I want us to build the bare airframe for a four-rotor folding crop-spraying drone, with its tank. The buyers are spray contractors who run a handful of machines each and fix them at the field's edge at their own cost, so a bent arm or leg must come off with hand tools and be cheap to replace. They add motors, pump, controller and battery. Plan on 3,000 a year.

It carries 16 L (16 kg) and flies at 34 kg all up. Rotors sit on a 1,400 mm diagonal, each pushing up to 216 N. Their motors weigh 1.5 kg and clamp on a plain round 40 mm tube; the clamp is 46 mm across and 45 mm long. Folded by hand, the frame must fit a 700 mm cube in a pickup, and the arms mustn't swing about on a 20 degree ramp. Frame and tank together: 7.5 kg at most. It has to survive a 2 g landing with a full tank. The electronics bay must be IP65, because these machines get hosed down. The battery is a 12 to 14 cell pack, up to 51.8 V nominal, 220 x 130 x 90 mm and 6 kg, on a 150 A AS150U plug. Hover takes 110 A; full thrust takes about 400 A for 3 seconds at most. The pump has four M3 holes on a 56 mm square and a G1/4 hose fitting. Keep grit over 0.5 mm out of the tank.

I'd like parts and assembly under 300 dollars. We're a plastics moulder with a small machining corner. Our moulds can't have unscrewing cores, and our big hollow mouldings can't take metal inserts in the mould.

# The design

**1. What loads the frame**

- Hover needs 34 × 9.81 / 4 = 83 N per rotor. Full thrust, 216 N, sizes the arms.
- At the hinge, 328 mm from the centre, that gives 216 × 0.372 = 80 N m. At the outer arm support, 145 mm out, it gives 216 × 0.555 = 120 N m.
- A 2 g landing puts 34 × 9.81 × 2 / 4 = 167 N on each of four legs.

**2. Fold the arms flat, round the body**

Folding down would hang each motor about 140 mm above the ground, beside the landing gear. I fold all four arms sideways instead, clockwise by 135 degrees, so that they form a square round the body at one height.

The hinge radius sets the size of that square. At 328 mm a folded arm's axis lies 281 mm from the centre, and its lock sleeve reaches 310 mm. A hinge at 400 mm would make the square about 720 mm, over the limit.

**3. Keep flight load off the hinge pin**

If the vertical pin took the 80 N m, its two bushes, 19.4 mm apart between centres, would see 4.1 kN each. On a 6 x 6 mm bush that is 115 MPa, too much for sintered bronze that also has to turn. So the pin only guides the fold.

- The fixed half ends in a half shell, and the moving half lies down in it. A sleeve screws over both. Its 4 mm pitch thread and a 4 degree cone squeeze the halves together at two places.
- The halves keep a 0.3 mm gap, so the sleeve always clamps. It has 2 mm of travel in reserve for wear.
- It leaves its thread after 4.5 turns and frees the hinge 42 mm from its seat. No tool is needed.
- An over-centre latch would be quicker, but needs adjusting as it wears.

**4. Hold a folded arm by friction**

On a 20 degree ramp, motor and arm pull with about 2 N m. Disc springs press the knuckle on a fibre washer with 1,320 N. At 6.5 mm mean radius and a friction of 0.3 that gives 2.6 N m. A finger on the next hinge is a rest for a long motor clamp, not a latch. A 45 mm clamp ends about 3 mm short of it, so the folded arm then hangs on its hinge alone. The finger has to be lengthened to reach under that clamp.

**5. Carbon outside, aluminium inside**

The outer tube is bought carbon, 40 x 37 mm, 110 g. The same tube in aluminium weighs 192 g, so carbon saves 0.33 kg over four arms. The inner tube has to take threads and clamping, so it is 6061-T6. With its 1.5 mm wall alone (section modulus 1,683 mm³) it sees 120 N m / 1,683 mm³ = 71 MPa.

The moving hinge half is moulded on the carbon tube and runs into eight 5 mm holes, so the joint doesn't rely on glue.

**6. One moulded tray for the body**

Two carbon plates with spacers would be light, but leave the electronics open to spray. I use a ribbed tray in PA6-GF30, about 330 x 280 mm, with a canopy.

- Each inner tube lies in saddles under a cap with two straps 58 mm apart. The outer strap holds 120 / 0.058 + 216 = about 2.3 kN.
- The collar in the wall carries no load; it only seals, through a grommet.
- An open tray is weak across its waist, so the flanks there are 4.5 mm thick up to the ribs' top, against 3 mm elsewhere. I estimate 59 MPa in the tray and 1.7 degrees of arm tilt with all rotors at full thrust. Both need a test.

**7. Keep water out where wires go in**

The arms are the wire ways, and a hinge can't be made watertight. A slit rubber bung shuts each inner tube inboard of every hinge screw. Foam seals the canopy, silicone the lower cover, and grommets the floor.

**8. Tank between the legs, battery on top**

The tank hangs from the upper rungs of two landing ladders, so its weight goes straight into the legs on landing. Its filler stands ahead of the body, clear for pouring. The battery slides in from the rear, onto a plate in the tank's roof. There are 128 mm from plate to the body's lowest point for the 90 mm pack.

- Polyethylene creeps under bolts, so four aluminium spacers take their preload.
- The tank has inserts for the pump's 56 mm square, and six M4 inserts on a rear pad for a sensor.
- The filter's mesh has 0.4 mm openings.

**9. Legs**

The legs are 18 x 2 mm aluminium tube, splayed 20 degrees. Taken as fixed at the socket's mouth, a leg sees 167 N × 157 mm = 26 N m, or 72 MPa on 363 mm³.

**10. Power**

The plug sits high on the right rear leg and faces rearward, within reach of the battery. Two 16 mm² leads run to a board with four motor sockets, two pump outlets and one for the controller. Those last three and their fuses aren't in the model yet, only their windows in the electronics plate. The motor sockets have no fuses, so no fuse can stop a rotor in flight. At 400 A the copper carries 25 A/mm² and warms by about 10 K in 3 s.

**How the pieces are made**

- *Nylon pieces:* injection moulded, since 3,000 sets a year pay for the tools. Walls have draft; holes across the pull need side cores. Tube seats that must be tight or slide closely are milled after moulding.
- *Threads of sleeve and caps:* turned, as our moulds can't unscrew.
- *Tank:* rotationally moulded HDPE, 3 mm wall. A blow mould would cost too much at this volume. Spout threads are milled, and inserts are set hot in moulded pockets.
- *Inner tubes:* one extrusion, sawn, turned, drilled and tapped. Legs and skids are sawn and drilled tube.
- *Rubber:* grommets, bungs, feet and vent are compression moulded. Flat seals are die cut.
- *Sheet:* the battery plate is laser-cut aluminium. The electronics plate is routed from phenolic laminate, which insulates it from the board below.
- *Bought:* carbon tubes, bushes, disc springs, connectors, mesh, inserts and screws.

**Assembly**

1. Set the inserts in the tray. Fit board, lower cover and leg sockets.
2. Build both ladders and press them into the sockets.
3. Clamp the plug to its leg, pass the lugs through the floor and screw them to the board.
4. Build each arm, seat its lock by hand and paint a line across sleeve and fixed half. Push the arm through its collar and clamp it.
5. Fit out the tank and bolt it up from below.
6. Fit electronics plate, gasket and canopy.

**Service**

- For an outer arm, the whole arm comes out first, because the motor's wires pass its bung, which can only be reached from the tube's inboard end. Then unscrew the lock sleeve and take out one pivot bolt. The spare is a tube with its hinge half. The lock seats at another angle on it, so count the ribs past the line before the old arm comes off. Then scrape the line off the sleeve, seat the lock on the spare and paint the sleeve's line anew, as many ribs past the fixed half's. If the old lock is too damaged to count, sleeve and fixed half are replaced as well, the latter together with the inner tube on which it is pressed.
- To take an arm out, lift off the canopy and the electronics plate, which covers the motor plugs, unplug the motor and undo five clamp screws.
- A leg is pressed into its socket but slides in its tee, where a cross screw holds it; pressed in there too, it could only be changed on a bench. The ladder comes off first, by eight socket screws and two tank bolts; on the right the plug's holder comes off before it. Then take out the leg's cross screw in the tee and its stop screw in the upper rung, loosen its two rung screws and draw it out upward with its socket. A leg too bent to slide through the rungs is sawn through beside them. The spare is a leg with its socket pressed on.

**Check against the brief**

- *16 L:* met; 16.8 L to the brim.
- *1,400 mm diagonal, 40 mm motor seat:* met; the tube runs 24 mm past the motor's axis, enough for half of a 45 mm clamp.
- *700 mm cube:* met; about 622 x 620 mm over tether and sleeves, 591 mm high.
- *7.5 kg:* met by estimate, at 6.5 to 6.7 kg.
- *34 kg all up:* missed; frame 6.5 + spray 16 + battery 6 + motors 6 = 34.5 kg, before pump and controller. The buyer has to choose between less spray and a heavier craft, whose loads I'd have to work out anew.
- *216 N per rotor:* inner tube met at 71 MPa, and at about 107 MPa beside the retaining screw's hole (half the moment, three times the stress), against 240 MPa yield; coming and going, that is ±54 MPa against a fatigue strength of about 97; the carbon tube's drilled root, hinge, clamp and tray to be tested.
- *20 degree ramp:* 2.6 N m against 2; to be tested with dirty washers.
- *2 g landing:* leg tube met at 72 MPa against 240 MPa yield; with one skid down it sees 144 MPa, but about 295 MPa beside the stop screw's hole (two thirds of the moment, three times the stress), where it may yield; that landing, tees, rungs, sockets, their M3 inserts and the tank's ledges to be tested.
- *IP65:* to be tested, with the buyer's wires in the bungs.
- *Battery, 110 A hover:* pack fits, on a plate 198 mm wide with 248 mm between keeper and thumb screw; the plug is rated for 150 A.
- *400 A burst:* to be tested. The plug is the limit, at 2.7 times its rated current. Its maker has to confirm 400 A for 3 s; failing that, the buyer must pick a stronger plug or less thrust.
- *Pump pattern, G1/4 port:* met.
- *Grit:* met, 0.4 mm openings.
- *Field repair:* met for arms, though canopy and electronics plate have to come off; not shown yet for legs, and the whole ladder has to come off first. The tee's 18.1 mm bore leaves the 18 mm leg 0.1 mm of play, so at nominal size a single leg comes out with hand tools, together with its socket. Tolerances of tube, anodising and bores can use up that play, or the socket's 0.09 mm press, and have to be set before release. The tank hangs on the socket's press fit and cross screw, so their hold has to be tested, as has the leg's play in the tee.
- *300 dollars, cheap spares:* not costed; frame, spare arm and spare leg all have to be before release. Aluminium inner arms, the moulded tray and the rotationally moulded tank serve it.
- *Weak spots:* the lock's nylon thread wears, and a folded arm has no latch and, with a 45 mm motor clamp, no rest. A thread that strips in flight leaves the arm to the pin, which can't carry it. A worn lock turns further before it seats, so a line in epoxy paint across sleeve and fixed half marks where each new lock first seats. Each of the sleeve's 48 ribs past the line is 0.08 mm of travel, and at 24 ribs the 2 mm in reserve are gone. Sleeve and both hinge halves are replaced together, before that, and only then does the count start again at a new line. A spare outer arm renews just one hinge half, so the ribs counted before are carried over to it. The limit in ribs is still missing: a wear test under full thrust has to set it, and that holds up the release.

design.py (build123d, millimetres) builds the pieces and their assembly, and ends with product, the parts list, where each made piece names the folder of its shop programs. Its other words: bodies: what moves as one, the first standing still; joins: how the copies of a body hold; joints: a tree, each at 0 in the pose drawn; after: joints that move first; holds_by: the pair that keeps a setting, or hand, or load; flexible: thin and springy; stops: copies that meet at the end of a range; cables: drawn only; order: each copy with the way it comes from, and how far; show: about six seconds of the product at work; comes_out: pulls right out; slings: cloth or cord fast to two bodies; in_place: wound, tied or threaded where it sits; carries: the load of its use; yearly: how many are made in a year; spec: the ratings, loads, sizes and flows of such a product; tools: tool points with their payload. Part 1 of 3:

FILE: design.py
"""Four-arm folding airframe for a 16 L crop sprayer. The filler is at the front, +y."""

import math
from collections import namedtuple
from functools import cache

from build123d import *


DRAFT = 1.0  # walls and bosses of mouldings
RIB_DRAFT = 0.6  # ribs and cored holes
SHUT_OFF = 3  # edges along which a mould's core shuts on its cavity
INSIDE_R = 1.2  # inside corners of the centre frame and the canopy
M3_CLEAR, M5_CLEAR = 3.4, 5.5
M3_SLOT = 4.2  # length of the slots that take up the shrinkage between two mouldings
INSERT_LENGTH = {3: 6, 4: 8, 5: 10}  # knurled brass inserts; each is drawn as wide as its hole, 1 mm over its thread
INSERT_ROOM = 2  # under an insert, for the screw's tip
SCREW_BOSS, INSERT_BOSS = 7.5, 8.5  # across, for M3
SIDES = (1, -1)
CORNERS = [(1, 1), (-1, 1), (-1, -1), (1, -1)]
LEG_Y = 65  # the legs stand this far ahead of the centre and behind it

# Body
ARM_Z, BODY_TOP, BODY_KNEE, BODY_BOTTOM, POD_BOTTOM, POD_Y = 511, 538, 500, 483, 472, 89
BODY_WALL, BODY_FLOOR, RIB_TOP, RIB_FOOT, RIB = 3, 2.5, 533, POD_BOTTOM + 1, 1.5
PLAN = [(58, -165), (138, -85), (128, -15), (139, 84), (58, 165)]  # right half, from the tail
RIM = [(57, -162.5), (90.25, -129.25), (92, -131), *PLAN[1:]]  # set in where the canopy's skirt hangs
POD_LEAN = [5, 0, 5.5, 0, 0, 6, 8]  # how far each side of the rim leans in below the knee; at 0 it runs on with its draft
TAIL_LEAN = 5.5
GRILLE_HALF, GRILLE_GROOVES, GRILLE_PITCH = 29, 6, 8.5
SUNK_REACH, SUNK_DEPTH = (27, 21), 1  # the sunk band round the nose and the tail: how far it runs back, at the foot and at the knee
ARM_ANGLES = (45, 135, 225, 315)
COLLAR_D, COLLAR_END, GUSSET_PITCH = 50, 163, 11
COLLAR_ROOT = 0.8  # radius where it leaves the wall
COLLAR_BORE, COLLAR_FACE = 44, 154  # the collar only seals, by a grommet; the clamp carries the arm
COLLAR_LIP, COLLAR_FLANGE, COLLAR_RIB = 1.2, 1.5, 0.4  # the grommet's inner lip, its outer flange, and the squeeze of its ribs
WELL, CHANNEL = 72, 34  # half widths of the central well and of an arm's channel
WELL_SIDE, WELL_CORNER = (WELL + CHANNEL) / math.sqrt(2), (WELL - CHANNEL) / math.sqrt(2)
CLAMP_AT, CLAMP_SPAN, CLAMP_WIDTH, CLAMP_COLUMN, CLAMP_BOSS, CLAMP_TIE = 116, 58, 53, 20, 11, 7.5
CLAMP_DRAW = 0.3  # the screws draw the clamp so far before its columns seat on their inserts
STRAP_ROOT = 4  # radius where a clamp's strap leaves the seat of a screw's head
SEAT_FLARE = 15  # saddle and clamp open by this angle
SADDLE_TOP = ARM_Z - CLAMP_DRAW
RETAINER_TOP = 26.5  # above the arm's axis
NOSE_SCREW, SIDE_SCREW = (48, 146), (123, 74)
CANOPY_SCREWS = [(s * x, t * y) for x, y in (NOSE_SCREW, SIDE_SCREW) for s, t in CORNERS]
PLATE_SCREWS = [(0, WELL_SIDE - 1), (0, 1 - WELL_SIDE), *((s * (WELL_SIDE - 1), t * WELL_CORNER) for s, t in CORNERS)]
RIB_PATHS = [  # of one quarter; every rib meets a wall square
    [(46, 94), (28, 112), (28, 170)], [(0, 112), (28, 112)], [(0, 130), (68, 130), (75, 123)], [(68, 130), (84, 146)],
    [(28, NOSE_SCREW[1]), NOSE_SCREW], [(NOSE_SCREW[0], 130), (NOSE_SCREW[0], 170)],
]
FLANK_SIDES, FLANK_WALL = (3, 4, 8, 9), 4.5  # these sides carry the arms' lift across the waist; so thick up to the ribs' top
FLANK_RIBS = [  # of one quarter, and how thick: a tie from the arm's channel into the flank's corner, and a prop beside the waist
    ([SIDE_SCREW, (140, 87)], 3), ([(90, 42), (145, 30)], 1.8),
]
CANOPY_POST, PLATE_POST = 8.3, 8  # the tall bosses, across at the ribs' top
BOSS_CORE = 26  # depth to which the tall bosses are cored from above; the rest is cored from below
STACKED_CORE = 493.5  # and the height at which a clamp boss's core ends over a leg socket's insert
PLATE_HALF, PLATE_T, PLATE_CORNER, PLATE_WINDOW = 80, 2, 6, (48, 26, 4)
BOARD_SCREWS = [(55, 0), (0, 55), (-55, 0), (0, -55)]
BOARD_HALF, BOARD_Z, BOARD_T = 63, 498, 2
MOTOR_SOCKET_R, XT90_PITCH, XT90_PIN, BOARD_HOLE = 18, 11, 4.5, 4.7  # XT90 pattern; the sockets lie flat and face their arms
OUTLET_ANGLES, OUTLET_R = (90, 270, 180), 44  # two pump outlets and the controller's, each beside its fuse
TERMINALS, TERMINAL_SIDE, TERMINAL_HIGH = [(43, -11), (43, 11)], 13, 10  # plus and minus
TERMINAL_PINS, TERMINAL_PITCH, TERMINAL_HOLE = 5, 2.54, 1.6  # pins to a row
LEAD_D, LUG_T, LUG_BARREL, LUG_END, LUG_WASHER = 8, 2, 7.5, 24, (12, 6.4, 1.6)  # leads of 16 mm2 with M6 ring lugs
TERMINAL_TOP = BOARD_Z + BOARD_T + TERMINAL_HIGH
GROMMETS, GROMMET_HOLE, GROMMET_BORE = [(112, -22), (108, 0)], 13, 7.4  # a ring lug passes the hole
BLIND_GROMMETS, SKIN = [(-x, y) for x, y in GROMMETS], 0.8  # the buyer pierces their skin for the wires of pumps and radar
HATCH, COVER_HALF, COVER_T, COVER_GASKET = 45, 61, 2.5, 4.5
COVER_SCREWS = [(s * x, t * y) for x, y in ((53.5, 22), (22, 53.5)) for s, t in CORNERS]
GASKET, SQUEEZE = 1.5, 0.3
COVER_SEAT = BODY_BOTTOM + COVER_T + GASKET - SQUEEZE

# Canopy
FOAM, FOAM_SQUEEZE, FOAM_WIDTH = 3, 1, 3.3  # closed-cell EPDM, self-adhesive, on the frame's rim
CANOPY_RIM, CANOPY_WALL, CANOPY_SEAT, SKIRT_Z = BODY_TOP + FOAM - FOAM_SQUEEZE, 2.1, 549, 508
GUIDE_SIDES, GUIDE_TIP = (3, 4, 6, 8, 9, 13), 534.5  # the sides of the rim that have a guide rib, and how low it reaches
CANOPY_EDGE = 146
SEAL_WASHER = (6, 3.2, 0.5)  # under each of its screws
CANOPY_WELL, CANOPY_BOSS = 7.2, 10.5  # the well lets screw and washer shift along their slot, which points at the centre
CANOPY_ROWS = [  # y, crown height, then (x, z) of valley, ridge and foot of the ridge, and height at the edge
    (-172, 548.5, (32, 548.5), (78, 548), (116, 544), 541),
    (-145, 561.5, (38, 561), (86, 560.5), (118, 553), 548),
    (-118, 572.5, (44, 570.5), (89, 571), (116, 560), 554),
    (-80, 583, (48, 580), (82, 580), (110, 565), 555.5),
    (-15, 591, (46, 587.5), (73, 587), (102, 567), 555),
    (40, 591, (43, 587.5), (69, 587), (97, 565), 550),
    (85, 584, (40, 581), (66, 581), (93, 560), 545.5),
    (128, 571, (36, 569), (60, 568.5), (88, 554), 543),
    (172, 550, (30, 549.5), (54, 549), (84, 544), 540),
]

# Arms; along an arm, lengths count from the pivot
TUBE_D, TUBE_WALL = 40, 1.5
ARM_ROOT, HINGE_R, TIP_R, WHEELBASE = 72.5, 328, 724, 1400
PIVOT_Y, FOLD = -29, 135
HOUSING_D, HOUSING_START, HOUSING_FLANGE, SHOULDER_D = 46, -65, 4, 52
SIDE_SCREWS, SIDE_SEAT = (-53, -23), 23.5
SPIGOT_D, SPIGOT_PRESS, TUBE_LEAD_IN = 39.7, 0.08, 0.5  # the inner tube's turned end, pressed into the fork
HOUSING_BORE = SPIGOT_D - SPIGOT_PRESS
TUBE_FLATS, RETAINER_HOLE = 31, 3.2  # its bore has two flats, behind which the wall takes the fork screws
BUNG_AT = 128  # its outer face, from the centre: every screw hole of the hinge lies outside it
BUNG_LENGTH, BUNG_NOSE, BUNG_CREST, BUNG_RIB = 8, 2.5, 6.5, 0.5
BUNG_PORTS, BUNG_PORT_R, BUNG_SLIT = (4.8, 4.8, 3), 13.5, 0.6  # for two power wires and the signal cable
TUBE_START, KEY_D, KEY_ROWS, KEY_COUNT = 3, 5, (14, 28), 4  # the root covers the outer tube's end, and runs into these holes
FORK_GAP, FORK_TOP, LUG_R, KNUCKLE_R, PIVOT_NUT = 13, 26, 10, 8.5, -17
KNUCKLE_GROOVE_Z, KNUCKLE_GROOVE = 4, 1
GATE_FLAT = 7.8  # from the pivot to a flat on the knuckle's back, which keeps the gate's vestige off the fork
ROOT_D, ROOT_TAPER, ROOT_END, HINGE_PLAY, SPLIT_GAP = 42.6, 0.55, 66, 0.1, 0.3  # the gap lets the sleeve draw the halves together
LOCK_D, LOCK_PITCH, LOCK_DEPTH, LOCK_FLANK, LOCK_PLAY = 51.4, 4, 1.2, 30, 0.15  # trapezoidal thread of the lock
LOCK_GROOVE, SLEEVE_GROOVE, SLEEVE_RELIEF = 1.5, 1.2, 34  # widths of the threads' floors, and where the sleeve's runs out
LOCK_START, THREAD_END, CONE_START, SHELL_END = 14, 34, 44, 56
CONE_D, CONE_TIP_D = 48.7, 47  # half of it on the fork and half on the root; at 4 degrees it locks itself
SLEEVE_D, SLEEVE_KNEE, SLEEVE_END, SLEEVE_RIBS = 56, 53, 74, 48
SLEEVE_RESERVE = 2  # the travel left when it seats on the cone
HOOK_X, HOOK_WIDTH, HOOK_SEAT, HOOK_T, HOOK_SCREW_Z = 8, 11, 26.5, 5, 16.5
HOOK_REST = -23  # the finger's top meets a motor clamp of 46 mm
BUSH_D, BUSH_L, PRESSURE_BUSH_L, BUSH_PRESS, BUSH_TOP, PIVOT_HOLE = 10, 6, 10, 0.1, 12.7, 6.2
FRICTION_WASHER = (16, BUSH_D + 0.1, 1)  # outside, inside and thickness
DISC_D, DISC_BORE, DISC_T, DISC_CONE, DISC_SET = 12.5, 6.2, 0.7, 0.3, 0.225  # DIN 2093 A 12.5; free cone, and travel as fitted (660 N)
KNUCKLE_TOP, DISC_PAIR = FORK_GAP - FRICTION_WASHER[2], 2 * DISC_T + DISC_CONE - DISC_SET
PIVOT_SEAT = BUSH_TOP + PRESSURE_BUSH_L + 2 * DISC_PAIR

# Landing gear; along a leg, heights count from the skid's axis
TRACK, SKID_Z, SPLAY, SKID_LENGTH = 564, 13.5, 20, 470
LEG_D, LEG_WALL, SKID_WALL, LEG_START, LEG_END, LEG_PLAY = 18, 2, 1.5, 11.5, 492, 0.2
LEG_PRESS, LEG_SLIDE, LEG_SEAT_STOCK = 0.09, 0.1, 0.8  # a leg is pressed into its socket and slides in its tee; both bores are milled
LEG_SEAT, TEE_SEAT = LEG_D - LEG_PRESS, LEG_D + LEG_SLIDE
FITTING_D, FITTING_SEAT = 23, 12
TEE_LENGTH, TEE_TOP, TEE_SCREW = 33, 30, 23
RUNG_WINDOW, RUNG_WINDOW_PITCH, RUNG_SLIT = 27, 30, 2
LOWER_RUNG, UPPER_RUNG, RUNG_COLLAR, RUNG_HEIGHT, RUNG_WIDTH, RUNG_SCREW_Y, RUNG_PIN = 132, 310, 24, 15, 12, 50, 3
LUG_HEIGHT, LUG_WIDTH, LUG_FLOOR, LUG_REACH = 14, 16, 4.5, 37.5
RUNG_PIN_SEAT, RUNG_PIN_INSERT = 13.4, 4  # where the head of an upper rung's stop screw bears, and the length of its insert
SOCKET_MOUTH, SOCKET_SCREW, SOCKET_FLANGE, SOCKET_SEAT = 458, 476, 4, 12.5
LEG_HOLES, LEG_STOP = (TEE_SCREW, SOCKET_SCREW), UPPER_RUNG + RUNG_PIN
SOCKET_AT = (BODY_BOTTOM - SKID_Z) / math.cos(math.radians(SPLAY))
SOCKET_X = TRACK / 2 - SOCKET_AT * math.sin(math.radians(SPLAY))
SOCKET_SCREWS = [(x, t * 16.5) for x in (-14, 12) for t in SIDES]
FOOT_D, FOOT_BORE, FOOT_GRIP, FOOT_END = 27, 17.2, 50, 7.5
HOLDER_AT, HOLDER_LENGTH, HOLDER_FLANGE = 425, 57, 4
HOLDER_EAR, HOLDER_MOUTH = 23.5, -17
HOLDER_SCREWS = [(s * 15, t * HOLDER_EAR) for s, t in CORNERS]
PLUG_WIDTH, PLUG_HEIGHT, PLUG_MOUTH, PLUG_BACK, PLUG_PITCH, PLUG_RIB, PLUG_CUPS = 32, 18, -19, 3, 17, -8, 11  # AS150U pattern
HOLDER_KNEE, HOLDER_END, LEAD_PITCH = 16, 28, 11  # where the leads begin to close up, where they leave, and how far apart
HOLDER_TOP = LEG_D / 2 + PLUG_HEIGHT + 2.5

# Tank; it holds 16.8 L to the brim, and 16 L stand 15 mm below its roof
TANK_WALL, TANK_ROUND, POCKET_ROUND = 3, 8, 3
TANK_TOP, TANK_DECK, TANK_PAD, TANK_SUMP = 368, 338, 342, 181
TANK_HALF, TANK_WIDEST, TANK_NOSE_Z, TANK_TAIL, TANK_TAIL_Z = 172, 280, 290, -205, 258
TAIL_TOP, BILGE = (-183, 341), (170.5, 246)  # y or x, and z
TANK_FACETS = [  # three corners of each facet of the right half
    [(0, 0, TANK_TOP), (140, 0, TANK_TOP), (140, 100, TANK_TOP)],  # top
    [(140, 0, TANK_TOP), (TANK_HALF, 0, TANK_WIDEST), (TANK_HALF, 100, TANK_WIDEST)],  # upper flank
    [(TANK_HALF, 0, TANK_WIDEST), (BILGE[0], 0, BILGE[1]), (BILGE[0], 100, BILGE[1])],  # flank
    [(BILGE[0], 0, BILGE[1]), (102, 0, 195), (102, 100, 195)],  # bilge
    [(0, -158, 208), (100, -158, 208), (0, -56, 196)],  # rear floor
    [(0, -56, 196), (100, -56, 196), (0, 190, 191)],  # front floor
    [(0, *TAIL_TOP), (122, *TAIL_TOP), (0, TANK_TAIL, TANK_TAIL_Z)],  # tail
    [(0, TANK_TAIL, TANK_TAIL_Z), (122, TANK_TAIL, TANK_TAIL_Z), (0, -158, 208)],  # under the tail
    [(124, *TAIL_TOP), (141, -192, 305), (151, -132, 341)],  # rear corner, upper
    [(141, -192, 305), (135, TANK_TAIL, TANK_TAIL_Z), (TANK_HALF, -132, TANK_WIDEST)],  # rear corner, middle
    [(138, TANK_TAIL, TANK_TAIL_Z), (108, -158, 208), (BILGE[0], -130, BILGE[1])],  # rear corner, lower
    [(0, 176, TANK_TOP), (100, 176, TANK_TOP), (0, 198, TANK_NOSE_Z)],  # nose, upper
    [(0, 198, TANK_NOSE_Z), (100, 198, TANK_NOSE_Z), (0, 196, 240)],  # nose, lower
    [(140, 122, TANK_TOP), (106, 176, TANK_TOP), (TANK_HALF, 138, TANK_WIDEST)],  # front corner, upper
    [(TANK_HALF, 138, TANK_WIDEST), (132, 198, TANK_WIDEST), (BILGE[0], 136, BILGE[1])],  # front corner, middle
    [(BILGE[0], 136, BILGE[1]), (128, 196, 242), (102, 156, 194)],  # front corner, lower
    [(0, 196, 240), (100, 196, 240), (0, 170, 191)],  # under the nose
]
NECK_Y, NECK_KNEE, SUMP_REAR = 234, 337, 136
NECK_ROWS = [  # z, half width, front, corner radius
    (TANK_SUMP, 40, 211, 14), (TANK_SUMP + 16, 53, 223, 22), (253, 56, 225, 36), (NECK_KNEE, 63, 297, 60),
    (TANK_TOP - 3, 62, 296, 59), (TANK_TOP, 59, 293, 56),
]
NECK_BLEND = [  # three corners of each facet that blends the neck's right side into the nose
    [(64, 198, TANK_NOSE_Z), (67.5, 177, 365), (59, 203, TANK_NOSE_Z)], [(60.5, 196, 240), (64, 198, TANK_NOSE_Z), (59, 203, TANK_NOSE_Z)],
    [(56.5, 170, 193), (60.5, 196, 240), (55.5, 201.5, 240)],
]
NECK_D, NECK_TOP, NECK_BORE = 104, 404, 84
SPOUT_STOCK = 0.5  # faced off each spout, so that its seal lies flat
OUTLET_Y, OUTLET_D, OUTLET_END, OUTLET_BORE = 175, 36, 167, 20
SpoutThread = namedtuple("SpoutThread", "d pitch groove depth play relief")  # square threads; relief is the height at which one runs out
NECK_THREAD, OUTLET_THREAD, SPOUT_TURNS = SpoutThread(NECK_D, 5, 2.6, 1.3, 0.35, 386), SpoutThread(OUTLET_D, 3, 1.65, 1.4, 0.2, 177), 5
BAY_HALF, BAY_FRONT, BAY_REAR = 102, 136, -135
PAD_DEPTH, PAD_TOP, PAD_HALF, PAD_GROOVE = 9, 14, 43, 13  # the pad's top edge lies so far down the tail's slope
PAD_INSERTS = [(s * x, down) for s in SIDES for x, down in ((34, 29), (40, 53.5), (34, 78))]
TAIL = Plane((0, *TAIL_TOP), x_dir=(1, 0, 0), z_dir=(0, TANK_TAIL_Z - TAIL_TOP[1], TAIL_TOP[0] - TANK_TAIL))  # its y runs up the slope
WASHER_T = 1.6
MOUNT_X, LEDGE_TOP, LEDGE_BOTTOM, GROOVE_X, GROOVE_HALF = 149, 292, 262, 136, 19
SPACER_D, SPACER_BORE, SPACER_PLAY = 12, 6.4, 0.4  # a metal spacer in each ledge takes the bolt's preload
GRIP_X, GRIP_HALF, GRIP_TOP, GRIP_ROUND = 128, 21, 245, 8
CHANNEL_HALF, CHANNEL_Z, CHANNEL_END = 58, 219, -56  # its front end
PUMP_INSERTS = [(s * 28, y) for s in SIDES for y in (-148, -92)]
LOOP_X, LOOP_SPAN = 120, 38
KEEPER_Y, KEEPER_SPAN, CATCH_Y = 128, 36, -141
PLINTH = [(66, -164), (82, -128), (82, -108), (68, -96), (68, 150)]
TRAY_FRONT = 122
TRAY_NOTCH = [(10, TRAY_FRONT), (7.5, TRAY_FRONT - 8)]  # under the keeper, whose key it takes
TRAY = [(25, -149), (36, -124), (99, -124), (99, 110), (89, TRAY_FRONT), *TRAY_NOTCH]  # battery plate, right half
TRAY_T, TRAY_CORNER, TRAY_SLOTS, TRAY_SLOT_PITCH = 2, 4, 10, 17
STRAP_SLOTS = [(s * x, y) for s in SIDES for x in (76, 86) for y in (-72, 8, 88)]
KEEPER_T, KEEPER_GAP, KEEPER_LIP, LOOP_T = 4.5, TRAY_T + 0.3, -15, 6
CAP_D, CAP_SKIRT_D, CAP_BOTTOM, CAP_BAND, CAP_WALL, CAP_FLUTES = 120, 110, 373, 390, 2.5, 12
SEAL = 2
CAP_SEAT = NECK_TOP + SEAL - SQUEEZE
CAP_CEILING, CAP_LAND = CAP_SEAT + 1.8, 45  # the land that bears on the seal and keeps the filter down
CAP_TOP = CAP_CEILING + CAP_WALL
CAP_CROWN, CAP_DISC, CAP_SLOT, CAP_SLOT_Z = CAP_TOP + 1, 36, (26, 4), 380
CAP_THREAD, CAP_RELIEF, CAP_GROOVE = 388, 398.5, 2.5  # where its thread begins and ends, and the width of its groove
THREAD_CHAMFER = 1.6  # at the ends of both caps' square threads, so that they don't run out in a feather
CAP_FLOOR, CAP_BORE = NECK_D / 2 + 0.6, NECK_D / 2 - NECK_THREAD.depth + NECK_THREAD.play
CAP_FIRST_TURN = NECK_THREAD.relief - NECK_THREAD.pitch / 2
VENT_D, VENT_SKIRT, VENT_SKIRT_T, VENT_GAP, VENT_PRELOAD = 8, 29, 0.9, 0.6, 0.3  # umbrella valve; its seat bends it by the preload
VENT_HOLES, VENT_HOLE, VENT_HOLE_R, VENT_SEAT_R = 4, 2.5, 10, 13
TETHER_T, TETHER_WIDTH, TETHER_REACH = 1.5, 12, 57
TETHER_RING, TETHER_EYE = (113, NECK_D - 1.6), (16, VENT_D + 0.6)  # outside and inside
TETHER_Z = CAP_BOTTOM - TETHER_T - 0.5
TETHER_GROOVE = TETHER_Z + NECK_THREAD.groove / 2 + 0.1  # middle of the groove that keeps its ring on the neck
FILTER_FLANGE, FILTER_DEPTH, FILTER_WALL, FILTER_SPOKES = 92, 52, 1.4, 6
MESH_D, MESH_T, MESH_Z = 66, 0.4, 1 - FILTER_DEPTH  # woven, with openings of 0.4 mm
DRAIN_D, DRAIN_TOP, PORT_BOSS, PORT_END = 42, 178, 18, 156
PORT_D, PORT_PITCH, PORT_DRILL = 13.157, 1.337, 11.8  # G1/4 for a push-in hose fitting
DRAIN_SEAT = OUTLET_END - SEAL + SQUEEZE
DRAIN_RELIEF, DRAIN_GROOVE = 170, 1.5  # where its thread runs out, and the width of its groove
DRAIN_STEP = DRAIN_SEAT + 1.3  # below it the moulded bore grips the seal
DRAIN_FLOOR, DRAIN_BORE = OUTLET_D / 2 + 0.3, OUTLET_D / 2 - OUTLET_THREAD.depth + OUTLET_THREAD.play
DRAIN_FIRST_TURN = OUTLET_THREAD.relief - 3.5 * OUTLET_THREAD.pitch
CAP_SEAL, OUTLET_SEAL = (NECK_D + 1, FILTER_FLANGE + 1), (33.4, OUTLET_BORE)  # outside and inside


def lean(length, draft=DRAFT):
    """How far a drafted wall moves sideways over that length."""
    return abs(length) * math.tan(math.radians(draft))


def rectangle(x0, x1, y0, y1):
    return [(x0, y0), (x1, y0), (x1, y1), (x0, y1)]


def both_sides(half):
    """A whole outline from its right half, which runs from the rear to the front."""
    return [*half, *((-x, y) for x, y in reversed(half))]


def octagon(half):
    side = half * math.tan(math.pi / 8)
    return both_sides([(side, -half), (half, -side), (half, side), (side, half)])


def inset(outline, by):
    """An anticlockwise outline with its sides moved inward, all alike or each by its own amount."""
    amounts, corners = by if isinstance(by, list) else [by] * len(outline), []
    for k, at in enumerate(outline):
        a = (Vector(at) - Vector(outline[k - 1])).normalized()
        b = (Vector(outline[(k + 1) % len(outline)]) - Vector(at)).normalized()
        corner = Vector(at) + (b * amounts[k - 1] - a * amounts[k]) / a.cross(b).Z
        corners.append((corner.X, corner.Y))
    return corners


def faceted(*levels, plane=Plane.XY):
    """A loft with flat faces through levels of (outline, z)."""
    rings = [[plane.from_local_coords((x, y, z)) for x, y in outline] for outline, z in levels]
    walls = [(a[k - 1], a[k], b[k], b[k - 1]) for a, b in zip(rings, rings[1:]) for k in range(len(a))]
    return Solid(Shell([Face(Wire.make_polygon(corners)) for corners in (rings[0], rings[-1], *walls)])).fix()


def drafted(outline, z0, z1, draft=DRAFT, plane=Plane.XY):
    """An outline drawn at z0 and extruded to z1; it narrows by the draft on its way."""
    return faceted((outline, z0), (inset(outline, lean(z1 - z0, draft)), z1), plane=plane)


def peg(d, z0, z1, at=(0, 0), draft=DRAFT, plane=Plane.XY):
    """A boss or a cored hole, d across at z0, that narrows by the draft toward z1."""
    foot = Plane(plane.from_local_coords((*at, z0)), x_dir=plane.x_dir, z_dir=plane.z_dir * (z1 - z0))
    if not draft:
        return Solid.make_cylinder(d / 2, abs(z1 - z0), foot)
    return Solid.make_cone(d / 2, d / 2 - lean(z1 - z0, draft), abs(z1 - z0), foot)


def hole(d, z0, z1, at=(0, 0), plane=Plane.XY):
    return peg(d, z0, z1, at, 0, plane)


def insert_hole(size, z, way, at=(0, 0), plane=Plane.XY):
    """The blind hole for a brass insert, from the face at z; way is 1 or -1 along the plane's normal."""
    return hole(size + 1, z - way, z + way * (INSERT_LENGTH[size] + INSERT_ROOM), at, plane)


def screw_slot(z0, z1, at, angle, draft=RIB_DRAFT):
    """A cored slot for an M3 screw, at that angle to x; it widens by the draft toward z1."""
    with BuildPart() as slot:
        with BuildSketch(Plane.XY.offset(z0)), Locations(at):
            SlotOverall(M3_SLOT, M3_CLEAR, rotation=angle)
        extrude(amount=z1 - z0, taper=-draft)
    return slot.part


def rib(path, top, bottom, thickness=RIB):
    """A rib along a path, mitred at its knees, that thickens from its top down."""
    outline = []
    for points in ([Vector(at) for at in path], [Vector(at) for at in reversed(path)]):
        right = [(b - a).normalized().rotate(Axis.Z, -90) for a, b in zip(points, points[1:])]
        outline += [at + (a + b) * thickness / 2 / (1 + a.dot(b)) for at, a, b in zip(points, right[:1] + right, right + right[-1:])]
    return drafted([(at.X, at.Y) for at in outline], top, bottom, -RIB_DRAFT)


def layer(z0, z1):
    """All that lies between two heights of the body."""
    return drafted(rectangle(-200, 200, -200, 200), z0, z1, 0)


def rounded_pocket(pocket, open_ends=(-1,)):
    """A pocket with the edges rounded that become a moulding's inside corners; it is open at the top (-1), the bottom (0) or both."""
    pocket, normals = pocket.solid(), {}
    mouths = [pocket.faces().sort_by(Axis.Z)[end] for end in open_ends]
    for face in (face for face in pocket.faces() if face not in mouths):
        for edge in face.edges():
            normals.setdefault(edge, []).append(face.normal_at(edge @ 0.5))
    bends = {edge: pair[0] - pair[1] for edge, pair in normals.items() if len(pair) == 2}
    return pocket.fillet(INSIDE_R, [edge for edge, bend in bends.items() if bend.length > 0.1 and not pocket.is_inside(edge @ 0.5 + bend * 0.2)])


def cut(*tools):
    add(list(tools), mode=Mode.SUBTRACT)


def turned(profile, axis=Axis.Z, plane=Plane.XZ):
    """A solid of revolution from a closed profile of (radius, height), or (length, radius) about X."""
    return Solid.revolve(Face(Wire.make_polygon([plane.from_local_coords(p) for p in profile])), 360, axis)


def helix_turns(section, pitch, start, count):
    """A section of (radius, height) swept along a right-handed helix about z, one solid a turn; it begins on +x at that height."""
    turn = Solid.sweep(Face(Wire.make_polygon([(r, 0, z) for r, z in section])), Wire([Edge.make_helix(pitch, pitch, section[0][0])]), is_frenet=True)
    return [Pos(0, 0, start + k * pitch) * turn for k in range(count)]


ALONG_X = Plane.YZ  # sketches in y and z, extruded along +x
ALONG_Y = Plane.ZX  # sketches in z and x, extruded along +y


def about_arm(angle, along, across=0):
    """A point of an arm's channel, in the body's plan."""
    point = Vector(along, across).rotate(Axis.Z, angle)
    return point.X, point.Y


def body_form(wall=0, floor=0, top=BODY_TOP):
    """The centre frame as a solid: upright walls that lean in below the knee, and a pod under each end."""
    rim = inset(both_sides(RIM), wall)
    knee = inset(rim, lean(BODY_TOP - BODY_KNEE))
    share = 1 - floor / (BODY_KNEE - POD_BOTTOM)
    foot = inset(knee, [(by or lean(BODY_KNEE - POD_BOTTOM)) * share for by in (*POD_LEAN, *POD_LEAN[-2::-1], TAIL_LEAN)])
    with BuildPart() as form:
        add(faceted((foot, POD_BOTTOM + floor), (knee, BODY_KNEE), (inset(rim, -lean(top - BODY_TOP)), top)))
        cut(drafted(rectangle(-160, 160, -POD_Y - floor, POD_Y + floor), BODY_BOTTOM + floor, POD_BOTTOM - 1, -DRAFT))
    return form.part


def end_face(way):
    """How far out the nose (1) or the tail (-1) stands at the knee and at the foot, and a plane whose y points that way."""
    face = abs(RIM[-1 if way > 0 else 0][1]) - lean(BODY_TOP - BODY_KNEE)
    return face, face - (POD_LEAN[-1] if way > 0 else TAIL_LEAN), Plane.XY.rotated((0, 0, 90 - way * 90))


def grille_grooves(way):
    face, foot, plane = end_face(way)
    return [faceted((rectangle(x - 2.3, x + 2.3, foot - 0.2, face + 1), POD_BOTTOM - 1),
                    (rectangle(x - 1.9, x + 1.9, face - 2, face + 1), BODY_KNEE - 2), plane=plane)
            for x in ((k - (GRILLE_GROOVES - 1) / 2) * GRILLE_PITCH for k in range(GRILLE_GROOVES))]


def sunk_band(way):
    """It runs below the knee round both corners of the nose or the tail; the panel stands in its middle."""
    face, _, plane = end_face(way)
    levels = [(rectangle(-90, 90, face - reach, face + 5), z) for reach, z in zip(SUNK_REACH, (POD_BOTTOM - 0.5, BODY_KNEE))]
    return faceted(*levels, plane=plane) - body_form(SUNK_DEPTH, -1)


def end_panel(way):
    """The raised panel and grille on the nose or the tail."""
    face, foot, plane = end_face(way)
    with BuildPart() as panel:
        add(faceted((rectangle(-37, 37, foot - 2, foot + 1.4), POD_BOTTOM), (rectangle(-38, 38, foot, (face + foot) / 2 + 1.4), 487),
                    (rectangle(-54, 54, face - 2, face), BODY_KNEE), plane=plane))
        add(faceted((rectangle(-GRILLE_HALF + 1, GRILLE_HALF - 1, foot - 1, foot + 2.6), POD_BOTTOM),
                    (rectangle(-GRILLE_HALF, GRILLE_HALF, face - 2, face), BODY_KNEE), plane=plane))
    return panel.part


def socket_inserts():
    return [(s * (SOCKET_X + x), t * LEG_Y + y) for s, t in CORNERS for x, y in SOCKET_SCREWS]


def clamp_screws():
    return [about_arm(a, CLAMP_AT + s * CLAMP_SPAN / 2, t * CLAMP_WIDTH / 2) for a in ARM_ANGLES for s, t in CORNERS]


def on_flank(angle, side):
    """Whether that wall of an arm's channel lies toward the body's flank, where it ends in a canopy screw's boss."""
    return abs(about_arm(angle, WELL, side * CHANNEL)[0]) > WELL


def behind_saddles(pocket):
    return math.hypot(pocket.center().X, pocket.center().Y) > CLAMP_AT + CLAMP_SPAN / 2


def body_ribs():
    """The well, the arms' channels, the rib grid, the tall screw bosses and the hatch's frame."""
    well = [about_arm(angle, WELL, t * CHANNEL) for angle in ARM_ANGLES for t in (-1, 1)]
    parts = [drafted(well, RIB_TOP, RIB_FOOT, -RIB_DRAFT) - drafted(inset(well, 2), RIB_TOP + 1, RIB_FOOT - 1, RIB_DRAFT)]
    parts += [rib([about_arm(angle, r, t * CHANNEL) for r in (WELL - 1, 138 if on_flank(angle, t) else 160)], RIB_TOP, RIB_FOOT, 1.8)
              for angle in ARM_ANGLES for t in SIDES]
    parts += [rib([(0, s * (WELL_SIDE - 1)), (0, s * 170)], RIB_TOP, RIB_FOOT) for s in SIDES]
    parts += [rib([(s * x, t * y) for x, y in path], RIB_TOP, RIB_FOOT) for s, t in CORNERS for path in RIB_PATHS]
    parts += [rib([(s * x, t * y) for x, y in path], RIB_TOP, RIB_FOOT, thickness) for s, t in CORNERS for path, thickness in FLANK_RIBS]
    parts += [peg(CANOPY_POST, RIB_TOP, RIB_FOOT, at, -RIB_DRAFT) for at in CANOPY_SCREWS]
    parts += [peg(PLATE_POST, RIB_TOP, RIB_FOOT, at, -RIB_DRAFT) for at in PLATE_SCREWS]
    return [*parts, drafted(octagon(COVER_HALF + BODY_FLOOR), COVER_SEAT + BODY_FLOOR, RIB_FOOT, -DRAFT)]


def body_saddles():
    """Three saddles across each arm's channel, and the clamp's bosses, which are tied to the walls."""
    ribs, reach = [], CLAMP_SPAN / 2
    for angle in ARM_ANGLES:
        for t in SIDES:
            inner, outer = (about_arm(angle, CLAMP_AT + s * reach, t * CLAMP_WIDTH / 2) for s in (-1, 1))
            ribs += [([inner, about_arm(angle, CLAMP_AT - reach, t * CHANNEL)], CLAMP_TIE),
                     ([outer, about_arm(angle, 160, t * CLAMP_WIDTH / 2)], 2.4)]
            # narrower on the side of the body's wall, to leave a pocket there
            ribs.append(([about_arm(angle, CLAMP_AT + reach - 0.75, t * y) for y in (CLAMP_WIDTH / 2, CHANNEL)], CLAMP_TIE - 1.5))
            if on_flank(angle, t):
                ribs.append(([outer, min(CANOPY_SCREWS, key=lambda at: math.dist(at, outer))], CLAMP_TIE - 1))
        saddles = [(CLAMP_AT, CHANNEL, 2.6), *((CLAMP_AT + s * reach, CLAMP_WIDTH / 2, 3.2) for s in SIDES)]
        ribs += [([about_arm(angle, r, -half), about_arm(angle, r, half)], thickness) for r, half, thickness in saddles]
    return ([rib(path, SADDLE_TOP, RIB_FOOT, thickness) for path, thickness in ribs]
            + [peg(CLAMP_BOSS, SADDLE_TOP, RIB_FOOT, at, -RIB_DRAFT) for at in clamp_screws()])


def body_pockets():
    """The room inside the frame, pocket by pocket, with rounded corners; the slots behind the outer saddles are too narrow for the radius."""
    walls = [FLANK_WALL if k in FLANK_SIDES else BODY_WALL for k in range(2 * len(RIM))]
    room, saddles = body_form(walls, BODY_FLOOR, BODY_TOP + 1), body_saddles()
    low, high = layer(POD_BOTTOM, SADDLE_TOP), layer(SADDLE_TOP, RIB_TOP)
    pockets = [rounded_pocket(body_form(BODY_WALL, BODY_FLOOR, BODY_TOP + 1) & layer(RIB_TOP, CANOPY_RIM), open_ends=(0, -1))]
    for cell in (room & layer(POD_BOTTOM, RIB_TOP)).cut(*body_ribs()).solids():
        pocket = rounded_pocket(cell)
        if not any(cell.is_inside((*about_arm(angle, CLAMP_AT), ARM_Z)) for angle in ARM_ANGLES):
            pockets.append(pocket)
            continue
        pockets += [pocket & high, *(slot for slot in (pocket & low).cut(*saddles).solids() if behind_saddles(slot)),
                    *(rounded_pocket(bay) for bay in (cell & low).cut(*saddles).solids() if not behind_saddles(bay))]
    return pockets


def short_bosses():
    """They stand on the floor, for the inserts of the leg sockets, the board and the lower cover."""
    rows = [(BODY_BOTTOM + 10, socket_inserts()), (BOARD_Z, BOARD_SCREWS), (COVER_SEAT + 9.5, COVER_SCREWS)]
    x, y = SOCKET_X + SOCKET_SCREWS[-1][0], -LEG_Y - SOCKET_SCREWS[-1][1]  # this one stands against the flank, and is tied to it
    ties = [rib([(s * x, y), (s * (x + 6), y)], rows[0][0], BODY_BOTTOM + 1, INSERT_BOSS - 2.5) for s in SIDES]
    return ties + [peg(INSERT_BOSS, top, BODY_BOTTOM + 1, at, -DRAFT) for top, places in rows for at in places]


def underside(at):
    return POD_BOTTOM if abs(at[1]) > POD_Y else BODY_BOTTOM


def stacked_bosses():
    """Each clamp screw that stands over a leg socket's insert, with that insert."""
    return [(at, other) for at in clamp_screws() for other in socket_inserts() if math.dist(at, other) < CLAMP_BOSS / 2]


def boss_cores(d=4.8, web=BODY_FLOOR):
    """What cores the thick bosses from below."""
    tall = [peg(d, underside(at) - 1, z - BOSS_CORE - web, at, 0.55) for z, places in ((CANOPY_RIM, CANOPY_SCREWS), (RIB_TOP, PLATE_SCREWS))
            for at in places]
    return tall + [peg(d - 1.6, BODY_BOTTOM - 1, STACKED_CORE - web, (2 * x - u, 2 * y - v), 0.55) for (x, y), (u, v) in stacked_bosses()]


def arm_plane(angle):
    """Sketches across an arm, extruded outward; their x is the arm's left."""
    return Plane((0, 0, ARM_Z), x_dir=about_arm(angle, 0, 1), z_dir=about_arm(angle, 1))


def open_seat(r, way, z0, z1, plane, flare=SEAT_FLARE):
    """A half-round seat along the plane's normal; its sides run on along their tangents toward the plane's +y (1) or -y (-1)."""
    x, y, rise = r * math.cos(math.radians(flare)), r * math.sin(math.radians(flare)), r + 10
    with BuildPart() as seat:
        with BuildSketch(plane.offset(z0)):
            with BuildLine():
                ThreePointArc((-x, -way * y), (0, -way * r), (x, -way * y))
                Polyline((x, -way * y), (x + lean(rise, flare), way * (rise - y)), (-x - lean(rise, flare), way * (rise - y)), (-x, -way * y))
            make_face()
        extrude(amount=z1 - z0)
    return seat.part


def collar_bore(plane):
    """The grommet's seat, with draft and a lead-in."""
    r, start = COLLAR_BORE / 2, COLLAR_FACE - 0.5
    return plane * turned([(0, start), (r, start), (r + 0.1, COLLAR_END - 0.4), (r + 0.5, COLLAR_END), (0, COLLAR_END)])


def lip_room(plane, grow=0):
    """A flat land behind a collar for its grommet's lip, open upward."""
    return open_seat(COLLAR_BORE / 2 + COLLAR_LIP + 0.2 + grow, 1, COLLAR_FACE - 3.2, COLLAR_FACE + grow, plane, RIB_DRAFT)


def collared_body():
    """The body with its four collars, in two halves that meet at the knee, where each root's radius passes from one wall to the next."""
    body = body_form().fuse(*(peg(COLLAR_D, COLLAR_END, 151, draft=-DRAFT, plane=arm_plane(angle)) for angle in ARM_ANGLES))
    halves = [(body & layer(BODY_KNEE, z)).solid() for z in (POD_BOTTOM - 1, CANOPY_RIM)]
    return [half.fillet(COLLAR_ROOT, half.edges().filter_by(GeomType.ELLIPSE)) for half in halves]


def make_centre_frame():
    arms = [arm_plane(angle) for angle in ARM_ANGLES]
    with BuildPart() as frame:
        add(collared_body())
        # the pods' roots are rounded
        fillet(frame.edges().filter_by(Axis.X).filter_by_position(Axis.Z, BODY_BOTTOM - 0.1, BODY_BOTTOM + 0.1), INSIDE_R)
        cut(*map(sunk_band, SIDES))
        add([end_panel(way) for way in SIDES])
        for plane in arms:
            upright = Plane(plane.origin, x_dir=plane.z_dir, z_dir=(0, 0, 1))
            add([faceted((rectangle(147, 153, y - 1.1, y + 1.1), POD_BOTTOM - ARM_Z),
                         (rectangle(147, COLLAR_END - 1, y - 1.5, y + 1.5), -math.sqrt((COLLAR_D / 2 - 1) ** 2 - y**2)), plane=upright)
                 for y in (GUSSET_PITCH * (k - 1.5) for k in range(4))])
        cut(*grille_grooves(1), *grille_grooves(-1))
        cut(*body_pockets())
        add(short_bosses() + [peg(CANOPY_POST, RIB_TOP, CANOPY_RIM, at) for at in CANOPY_SCREWS])
        # the arms' saddles and collars, room for the grommets' lips, and the ways for wires through the well's wall
        notches = [*((angle, 15) for angle in (*ARM_ANGLES, 180)), (0, 18)]
        cut(*(open_seat(TUBE_D / 2, 1, ARM_ROOT + 5, COLLAR_FACE - 5, plane) & drafted(rectangle(-30, 30, -30, 1), ARM_ROOT, COLLAR_FACE, 0, plane)
              for plane in arms), *map(collar_bore, arms), *map(lip_room, arms))
        cut(*(drafted(both_sides([(half - 4, -14), (half - 1, -9), (half, 25)]), WELL - 5, WELL + 6, 0, arm_plane(angle)) for angle, half in notches))
        # hatch under the board, the recess for its cover, and the grommets' holes
        cut(drafted(octagon(COVER_HALF + 0.3), COVER_SEAT, POD_BOTTOM, -2), drafted(octagon(HATCH), COVER_SEAT - 1, BOARD_Z, -2),
            *(hole(GROMMET_HOLE, POD_BOTTOM, BOARD_Z, at) for at in GROMMETS + BLIND_GROMMETS))
        # insert holes, and the cores of the tall bosses
        tall = [(3, CANOPY_RIM, CANOPY_SCREWS), (3, RIB_TOP, PLATE_SCREWS), (5, SADDLE_TOP, clamp_screws())]
        cut(*(insert_hole(size, z, -1, at) for size, z, places in tall for at in places),
            *(insert_hole(3, BOARD_Z, -1, at) for at in BOARD_SCREWS),
            *(insert_hole(3, BODY_BOTTOM, 1, at) for at in socket_inserts()),
            *(insert_hole(3, COVER_SEAT, 1, at) for at in COVER_SCREWS))
        over_socket = [at for at, _ in stacked_bosses()]
        cut(*(peg(5.9, SADDLE_TOP - 1, STACKED_CORE if at in over_socket else underside(at) + BODY_WALL, at, 0.5) for at in clamp_screws()),
            *(peg(3.9, z - 1, z - BOSS_CORE, at, 0.5) for _, z, places in tall[:2] for at in places), *boss_cores())
    return frame.part


@cache
def canopy_dome(drop=0):
    """All that lies under the canopy's crown, its two ridges and its wings."""
    with BuildPart() as dome:
        for y, crown, valley, ridge, foot, edge in CANOPY_ROWS:
            wide, high = foot[0] - ridge[0], ridge[1] - foot[1]
            half = [valley, ridge, (ridge[0] + 0.3 * wide, ridge[1] - 0.2 * high), (ridge[0] + 0.7 * wide, ridge[1] - 0.75 * high), foot,
                    ((foot[0] + CANOPY_EDGE) / 2, 0.45 * foot[1] + 0.55 * edge), (CANOPY_EDGE, edge)]
            line = [(x, z - drop) for x, z in (*((-x, z) for x, z in reversed(half)), (0, crown), *half)]
            steps = [43, 73, 82, 94, 103, 125, 146]
            with BuildSketch(Plane.XZ.offset(-y)):
                with BuildLine():
                    add(Edge.make_spline([Vector(p) for p in line], parameters=[*(-v for v in reversed(steps)), 0, *steps]))
                    Polyline(line[-1], (CANOPY_EDGE, BODY_KNEE), (-CANOPY_EDGE, BODY_KNEE), line[0])
                make_face()
        loft()
    return dome.part


def canopy_guides():
    """Ribs that reach down inside the frame's rim and lead the canopy's edge onto the gasket."""
    rim, guides, clear = both_sides(RIM), [], FOAM_WIDTH + 0.3
    for k in GUIDE_SIDES:
        a, b = Vector(rim[k]), Vector(rim[(k + 1) % len(rim)])
        plane = Plane(origin=(a + b) / 2, x_dir=b - a, z_dir=(0, 0, 1))
        guides.append(faceted((rectangle(-0.6, 0.6, clear + 1.5, 9), GUIDE_TIP), (rectangle(-0.65, 0.65, clear, 9.2), BODY_TOP - 1),
                              (rectangle(-0.7, 0.7, clear - 0.1, 9.4), BODY_TOP + FOAM + 0.3), (rectangle(-0.72, 0.72, 1, 9.5), BODY_TOP + FOAM + 1),
                              (rectangle(-1, 1, 1, 11), 570), plane=plane))
    return guides

def make_canopy():
    plan, rim, top = both_sides(PLAN), both_sides(RIM), 600
    knee, tail = RIM[2][1] - 1, PLAN[0][1] + 2
    with BuildPart() as canopy:
        add(drafted(inset(plan, -lean(CANOPY_RIM - SKIRT_Z)), SKIRT_Z, top))
        fillet([e for e in canopy.edges() if e.length > 50 and abs((e % 0).Z) > 0.9], 5)
        add(canopy_dome(), mode=Mode.INTERSECT)
        fillet(canopy.faces().sort_by(Axis.Z)[-1].edges(), 2.5)
        room = drafted(inset(rim, CANOPY_WALL - 0.2), RIB_TOP, top) & canopy_dome(CANOPY_WALL + 0.4)
        bosses = [peg(CANOPY_BOSS, RIB_TOP, top, at, -DRAFT) for at in CANOPY_SCREWS]
        cut(rounded_pocket(room.cut(*bosses), open_ends=(0,)), drafted(inset(plan, CANOPY_WALL), CANOPY_RIM, BODY_KNEE, -DRAFT))
        cut(drafted([(tail - 1.1, SKIRT_Z - 1), (200, SKIRT_Z - 1), (200, CANOPY_RIM), (knee, CANOPY_RIM)], -160, 160, 0, ALONG_X))
        add([guide & canopy_dome(1) for guide in canopy_guides()])
        cut(*(peg(CANOPY_WELL, CANOPY_SEAT, top, at, -DRAFT) for at in CANOPY_SCREWS))
        cut(*(screw_slot(CANOPY_SEAT, BODY_TOP, (x, y), math.degrees(math.atan2(y, x))) for x, y in CANOPY_SCREWS))
    return canopy.part


def make_canopy_gasket():
    rim = inset(both_sides(RIM), 0.1)
    with BuildPart() as gasket:
        with BuildSketch():
            Polygon(*rim, align=None)
            Polygon(*inset(rim, FOAM_WIDTH), align=None, mode=Mode.SUBTRACT)
        extrude(amount=FOAM)
    return gasket.part


def make_lower_cover():
    with BuildPart() as cover:
        add(drafted(octagon(COVER_HALF), COVER_T, 0, 2))
        lip = octagon(HATCH - 0.4)
        add(drafted(lip, COVER_T, COVER_T + 5, 2) - drafted(inset(lip, 1.8), COVER_T, COVER_T + 6, -2))
        add([rib([about_arm(a, 1.5 - HATCH), about_arm(a, HATCH - 1.5)], COVER_T + 4, 1, 1.3) for a in (0, 90)])
        add([peg(6.5, COVER_T, COVER_SEAT - BODY_BOTTOM, at) for at in COVER_SCREWS])  # these limit the gasket's squeeze
        cut(*(hole(M3_CLEAR, -1, 9, at) for at in COVER_SCREWS))
    return cover.part


def make_cover_gasket():
    with BuildPart() as gasket:
        with BuildSketch():
            Polygon(*octagon(HATCH + COVER_GASKET), align=None)
            Polygon(*octagon(HATCH), align=None, mode=Mode.SUBTRACT)
        extrude(amount=GASKET)
    return gasket.part


def make_arm_clamp():
    """The cap that draws an inner tube down into its saddles: a strap between two screw columns at each end. Origin on the tube's axis."""
    r, half, wall = TUBE_D / 2, CLAMP_SPAN / 2 + 4, 3
    columns = [(s * CLAMP_SPAN / 2, t * CLAMP_WIDTH / 2) for s, t in CORNERS]
    outline = both_sides([(CLAMP_WIDTH / 2, 0), (CLAMP_WIDTH / 2, CLAMP_COLUMN), (r + 0.5, CLAMP_COLUMN), (10, RETAINER_TOP)])
    with BuildPart() as clamp:
        add(hole(2 * (r + wall), -half, half, plane=ALONG_X))
        add(drafted(rectangle(-half, half, -CLAMP_WIDTH, CLAMP_WIDTH), 0, TUBE_D), mode=Mode.INTERSECT)
        for x in (-CLAMP_SPAN / 2, CLAMP_SPAN / 2):
            with BuildSketch(ALONG_X.offset(x)) as side:
                Polygon(*outline, align=None)
                fillet(side.vertices().filter_by_position(Axis.Y, 1, CLAMP_COLUMN + 1).sort_by(Axis.X)[1:-1], STRAP_ROOT)
            strap = extrude(amount=3, both=True, mode=Mode.PRIVATE)
            add(strap & drafted(rectangle(x - 2.6, x + 2.6, -CLAMP_WIDTH, CLAMP_WIDTH), 0, TUBE_D))
        add([peg(CLAMP_BOSS - 1, 0, CLAMP_COLUMN, at) for at in columns])
        add(peg(INSERT_BOSS, RETAINER_TOP, r, draft=-DRAFT))
        cut(open_seat(r, -1, -half - 2, half + 2, ALONG_X), hole(4, r - 1, r + 8))
        cut(*(peg(M5_CLEAR, 0, CLAMP_COLUMN, at, -RIB_DRAFT) for at in columns))
    return clamp.part


def make_collar_grommet():
    """Seals an inner tube in its collar, and is kept there by a flange outside and a lip inside. Origin on the collar's inner face."""
    r, bore, length = COLLAR_BORE / 2, TUBE_D / 2 + 0.1, COLLAR_END - COLLAR_FACE
    crest, end, lip = TUBE_D / 2 - COLLAR_RIB, length + COLLAR_FLANGE, -COLLAR_FLANGE
    ribs = [at for z in (length - 2, 2) for at in ((bore, z + 1.8), (crest, z + 0.4), (crest, z - 0.4), (bore, z - 1.2))]
    with BuildPart() as grommet:
        add(turned([(bore, lip), (r - 0.2, lip), (r + COLLAR_LIP, -0.5), (r + COLLAR_LIP, 0), (r + 0.3, 0), (r + 0.3, length),
                    (COLLAR_D / 2 - 0.4, length), (COLLAR_D / 2 - 1, end), (bore + 0.9, end), *ribs]))
    return grommet.part


def make_lead_grommet():
    """Seals one battery lead in the floor; origin on the floor's underside."""
    r, bore = GROMMET_HOLE / 2, GROMMET_BORE / 2
    with BuildPart() as grommet:
        add(turned([(bore, -2), (r + 1, -2), (r + 1.8, -1), (r + 1.8, 0), (r + 0.2, 0), (r + 0.2, BODY_FLOOR), (r + 0.9, BODY_FLOOR),
                    (r + 0.9, BODY_FLOOR + 0.6), (r - 0.7, BODY_FLOOR + 4), (bore, BODY_FLOOR + 4)]))
    return grommet.part


def make_blind_grommet():
    with BuildPart() as grommet:
        add([make_lead_grommet(), hole(GROMMET_BORE + 1, -2, SKIN - 2)])
    return grommet.part


def motor_sockets():
    return [Rot(0, 0, a) * Pos(MOTOR_SOCKET_R, 0) * Rot(0, 0, 90) for a in ARM_ANGLES]


def fused_outlets():
    return [Rot(0, 0, a) * Pos(OUTLET_R, 0) * Rot(0, 0, 90) for a in OUTLET_ANGLES]


def terminal_pins():
    return GridLocations(TERMINAL_PITCH, TERMINAL_PITCH, TERMINAL_PINS, TERMINAL_PINS)


def make_electronics_plate():
    """Carries the flight controller; fuses and small plugs are reached through its windows."""
    with BuildPart() as plate:
        with BuildSketch() as outline:
            Polygon(*octagon(PLATE_HALF), align=None)
            fillet(outline.vertices(), PLATE_CORNER)
            with Locations(*fused_outlets()):
                RectangleRounded(*PLATE_WINDOW, mode=Mode.SUBTRACT)
            with Locations(*PLATE_SCREWS):
                Circle(M3_CLEAR / 2, mode=Mode.SUBTRACT)
        extrude(amount=PLATE_T)
    return plate.part


def make_power_board():
    with BuildPart() as board:
        with BuildSketch():
            Polygon(*octagon(BOARD_HALF), align=None)
            with Locations(*BOARD_SCREWS):
                Circle(1.6, mode=Mode.SUBTRACT)
            with Locations(*motor_sockets()), GridLocations(XT90_PITCH, 0, 2, 1):
                Circle(BOARD_HOLE / 2, mode=Mode.SUBTRACT)
            with Locations(*TERMINALS), terminal_pins():
                Circle(TERMINAL_HOLE / 2, mode=Mode.SUBTRACT)
        extrude(amount=BOARD_T)
    return board.part


def make_inner_tube():
    """An extrusion, turned at both ends. Origin at the pivot's station, like the hinge that is screwed to it."""
    r, bore, spigot, edge = TUBE_D / 2, TUBE_D / 2 - TUBE_WALL, SPIGOT_D / 2, TUBE_LEAD_IN
    start, end, seat, step, core = ARM_ROOT - HINGE_R, -HOUSING_FLANGE, BUNG_AT - HINGE_R, HOUSING_START - 0.5, TUBE_FLATS / 2 - 0.5
    with BuildPart() as tube:
        add(about_x([(start, bore + 0.3), (start, r - edge), (start + 3 * edge, r), (step - 1, r), (step, spigot), (end - 3 * edge, spigot),
                     (end, spigot - edge), (end, bore), (end - 6, core), (seat, core), (seat, bore), (start + 1, bore)]))
        with BuildSketch(ALONG_X.offset(seat)):
            Circle(bore)
            Rectangle(TUBE_FLATS, TUBE_D, mode=Mode.INTERSECT)
        extrude(amount=end - seat, mode=Mode.SUBTRACT)
        cut(*(hole(3, -TUBE_D, TUBE_D, (0, x), ALONG_Y) for x in SIDE_SCREWS))  # M3
        cut(Pos(CLAMP_AT - HINGE_R, 0) * turned([(0, 0), (RETAINER_HOLE / 2, 0), (RETAINER_HOLE / 2, r - 0.3), (RETAINER_HOLE / 2 + 0.3, r), (0, r)]))
    return tube.part


def bung_ports():
    """A hole for each wire, slit to the rim; both stop at the skin."""
    with BuildPart() as ports:
        with BuildSketch(Plane.XY.offset(SKIN)):
            for place, d in zip(PolarLocations(BUNG_PORT_R, len(BUNG_PORTS)), BUNG_PORTS):
                with Locations(place):
                    Circle(d / 2)
                    Rectangle(TUBE_D / 2 - BUNG_PORT_R, BUNG_SLIT, align=(Align.MIN, Align.CENTER))
        extrude(amount=BUNG_LENGTH)
    return ports.part


def bung_blank():
    r, crest = TUBE_D / 2 - TUBE_WALL, TUBE_D / 2 - TUBE_WALL + BUNG_RIB
    return turned([(0, 0), (r - 0.8, 0), (crest - lean(BUNG_CREST - BUNG_NOSE, SHUT_OFF), BUNG_NOSE), (crest, BUNG_CREST), (r - 0.2, BUNG_LENGTH),
                   (0, BUNG_LENGTH)])


def make_wire_bung():
    """Shuts the inner tube. The buyer cuts the skin of each slit and lays the motor's wires in from the rim, with their plugs on; the tube
    squeezes the slits shut. Between here and the hinge the wires have 200 mm in which to lie slack for the fold. Origin on its outer face."""
    with BuildPart() as bung:
        add(bung_blank())
        cut(bung_ports())
    return bung.part


def make_outer_tube():
    """Roll-wrapped carbon tube; its free end is the seat of a 40 mm motor clamp."""
    with BuildPart() as tube:
        with BuildSketch(ALONG_X.offset(TUBE_START)):
            Circle(TUBE_D / 2)
            Circle(TUBE_D / 2 - TUBE_WALL, mode=Mode.SUBTRACT)
        extrude(amount=TIP_R - HINGE_R - TUBE_START)
        cut(*(Rot(45 + 360 * k / KEY_COUNT, 0, 0) * hole(KEY_D, 10, TUBE_D, (x, 0)) for x in KEY_ROWS for k in range(KEY_COUNT)))
    return tube.part


def about_x(profile):
    return turned(profile, Axis.X, Plane.XY)


def root_radius(x):
    return ROOT_D / 2 + lean(x, ROOT_TAPER)


def thread_grooves(floor, width, way, start, end):
    """Turns of the lock's groove about z: its floor's radius and width, and whether it opens outward (1) or inward (-1)."""
    depth = LOCK_DEPTH + 0.4
    flare = width / 2 + lean(depth, LOCK_FLANK)
    section = [(floor, -width / 2), (floor + way * depth, -flare), (floor + way * depth, flare), (floor, width / 2)]
    return helix_turns(section, LOCK_PITCH, start, math.ceil((end - start) / LOCK_PITCH))


@cache
def lock_barrel():
    """What the sleeve grips, on a solid core along x: the thread, a plain length and the cone. Fork and root each have half of it."""
    r, floor = LOCK_D / 2, LOCK_D / 2 - LOCK_DEPTH
    with BuildPart() as barrel:
        add(Rot(0, 0, 45) * turned([(0, LOCK_START), (r, LOCK_START), (r, THREAD_END - 1.5), (CONE_D / 2, THREAD_END), (CONE_D / 2, CONE_START),
                                    (CONE_TIP_D / 2, SHELL_END), (0, SHELL_END)]))
        for groove in thread_grooves(floor, LOCK_GROOVE, 1, LOCK_START - LOCK_PITCH - 1, THREAD_END + 2):
            cut(groove)
    return barrel.part.rotate(Axis.Y, 90)


def fork_room():
    """What the knuckle and the root of the outer arm need of the fixed half; the root lies in the shell without play."""
    bore, stop = TUBE_D / 2 - TUBE_WALL, KNUCKLE_R + HINGE_PLAY
    with BuildPart() as room:
        add(about_x([(-HOUSING_FLANGE, 0), (-HOUSING_FLANGE, bore - 0.2), (-1.5, bore), (0, bore + 1.2), (0, root_radius(0)),
                     (SHELL_END + 1, root_radius(SHELL_END + 1)), (SHELL_END + 1, 0)]))
        add([hole(2 * stop + 0.4, -FORK_GAP, FORK_GAP, (0.2, PIVOT_Y + 0.2)),
             drafted(rectangle(-stop, LOCK_START, -45, PIVOT_Y), -FORK_GAP, FORK_GAP, 0),
             drafted(rectangle(0, LOCK_START, PIVOT_Y, -10), -FORK_GAP, FORK_GAP, 0)])
        lead_in = [(-FORK_GAP, LUG_R - 1.5), (FORK_GAP, LUG_R - 1.5), (FORK_GAP + 0.8, LUG_R + 0.5), (-FORK_GAP - 0.8, LUG_R + 0.5)]
        add(drafted(lead_in, PIVOT_Y - LUG_R, PIVOT_Y + 7, 0, ALONG_Y))
    return room.part


def fork_pockets():
    """Pockets between the ribs on the back of the fork."""
    return [drafted(rectangle(z - 2.7, z + 2.7, -15.8, -10.8), -40, -15, 1, ALONG_Y) - hole(HOUSING_D, -30, 0, plane=ALONG_X) for z in (-8, 0, 8)]


def housing_core():
    """The tube's seat as it is moulded, with draft and a lead-in."""
    r = HOUSING_BORE / 2 - 0.1
    return about_x([(-HOUSING_FLANGE, 0), (-HOUSING_FLANGE, r - lean(HOUSING_START + HOUSING_FLANGE, 0.55)), (HOUSING_START + 0.7, r),
                    (HOUSING_START, r + 0.7), (HOUSING_START, 0)])
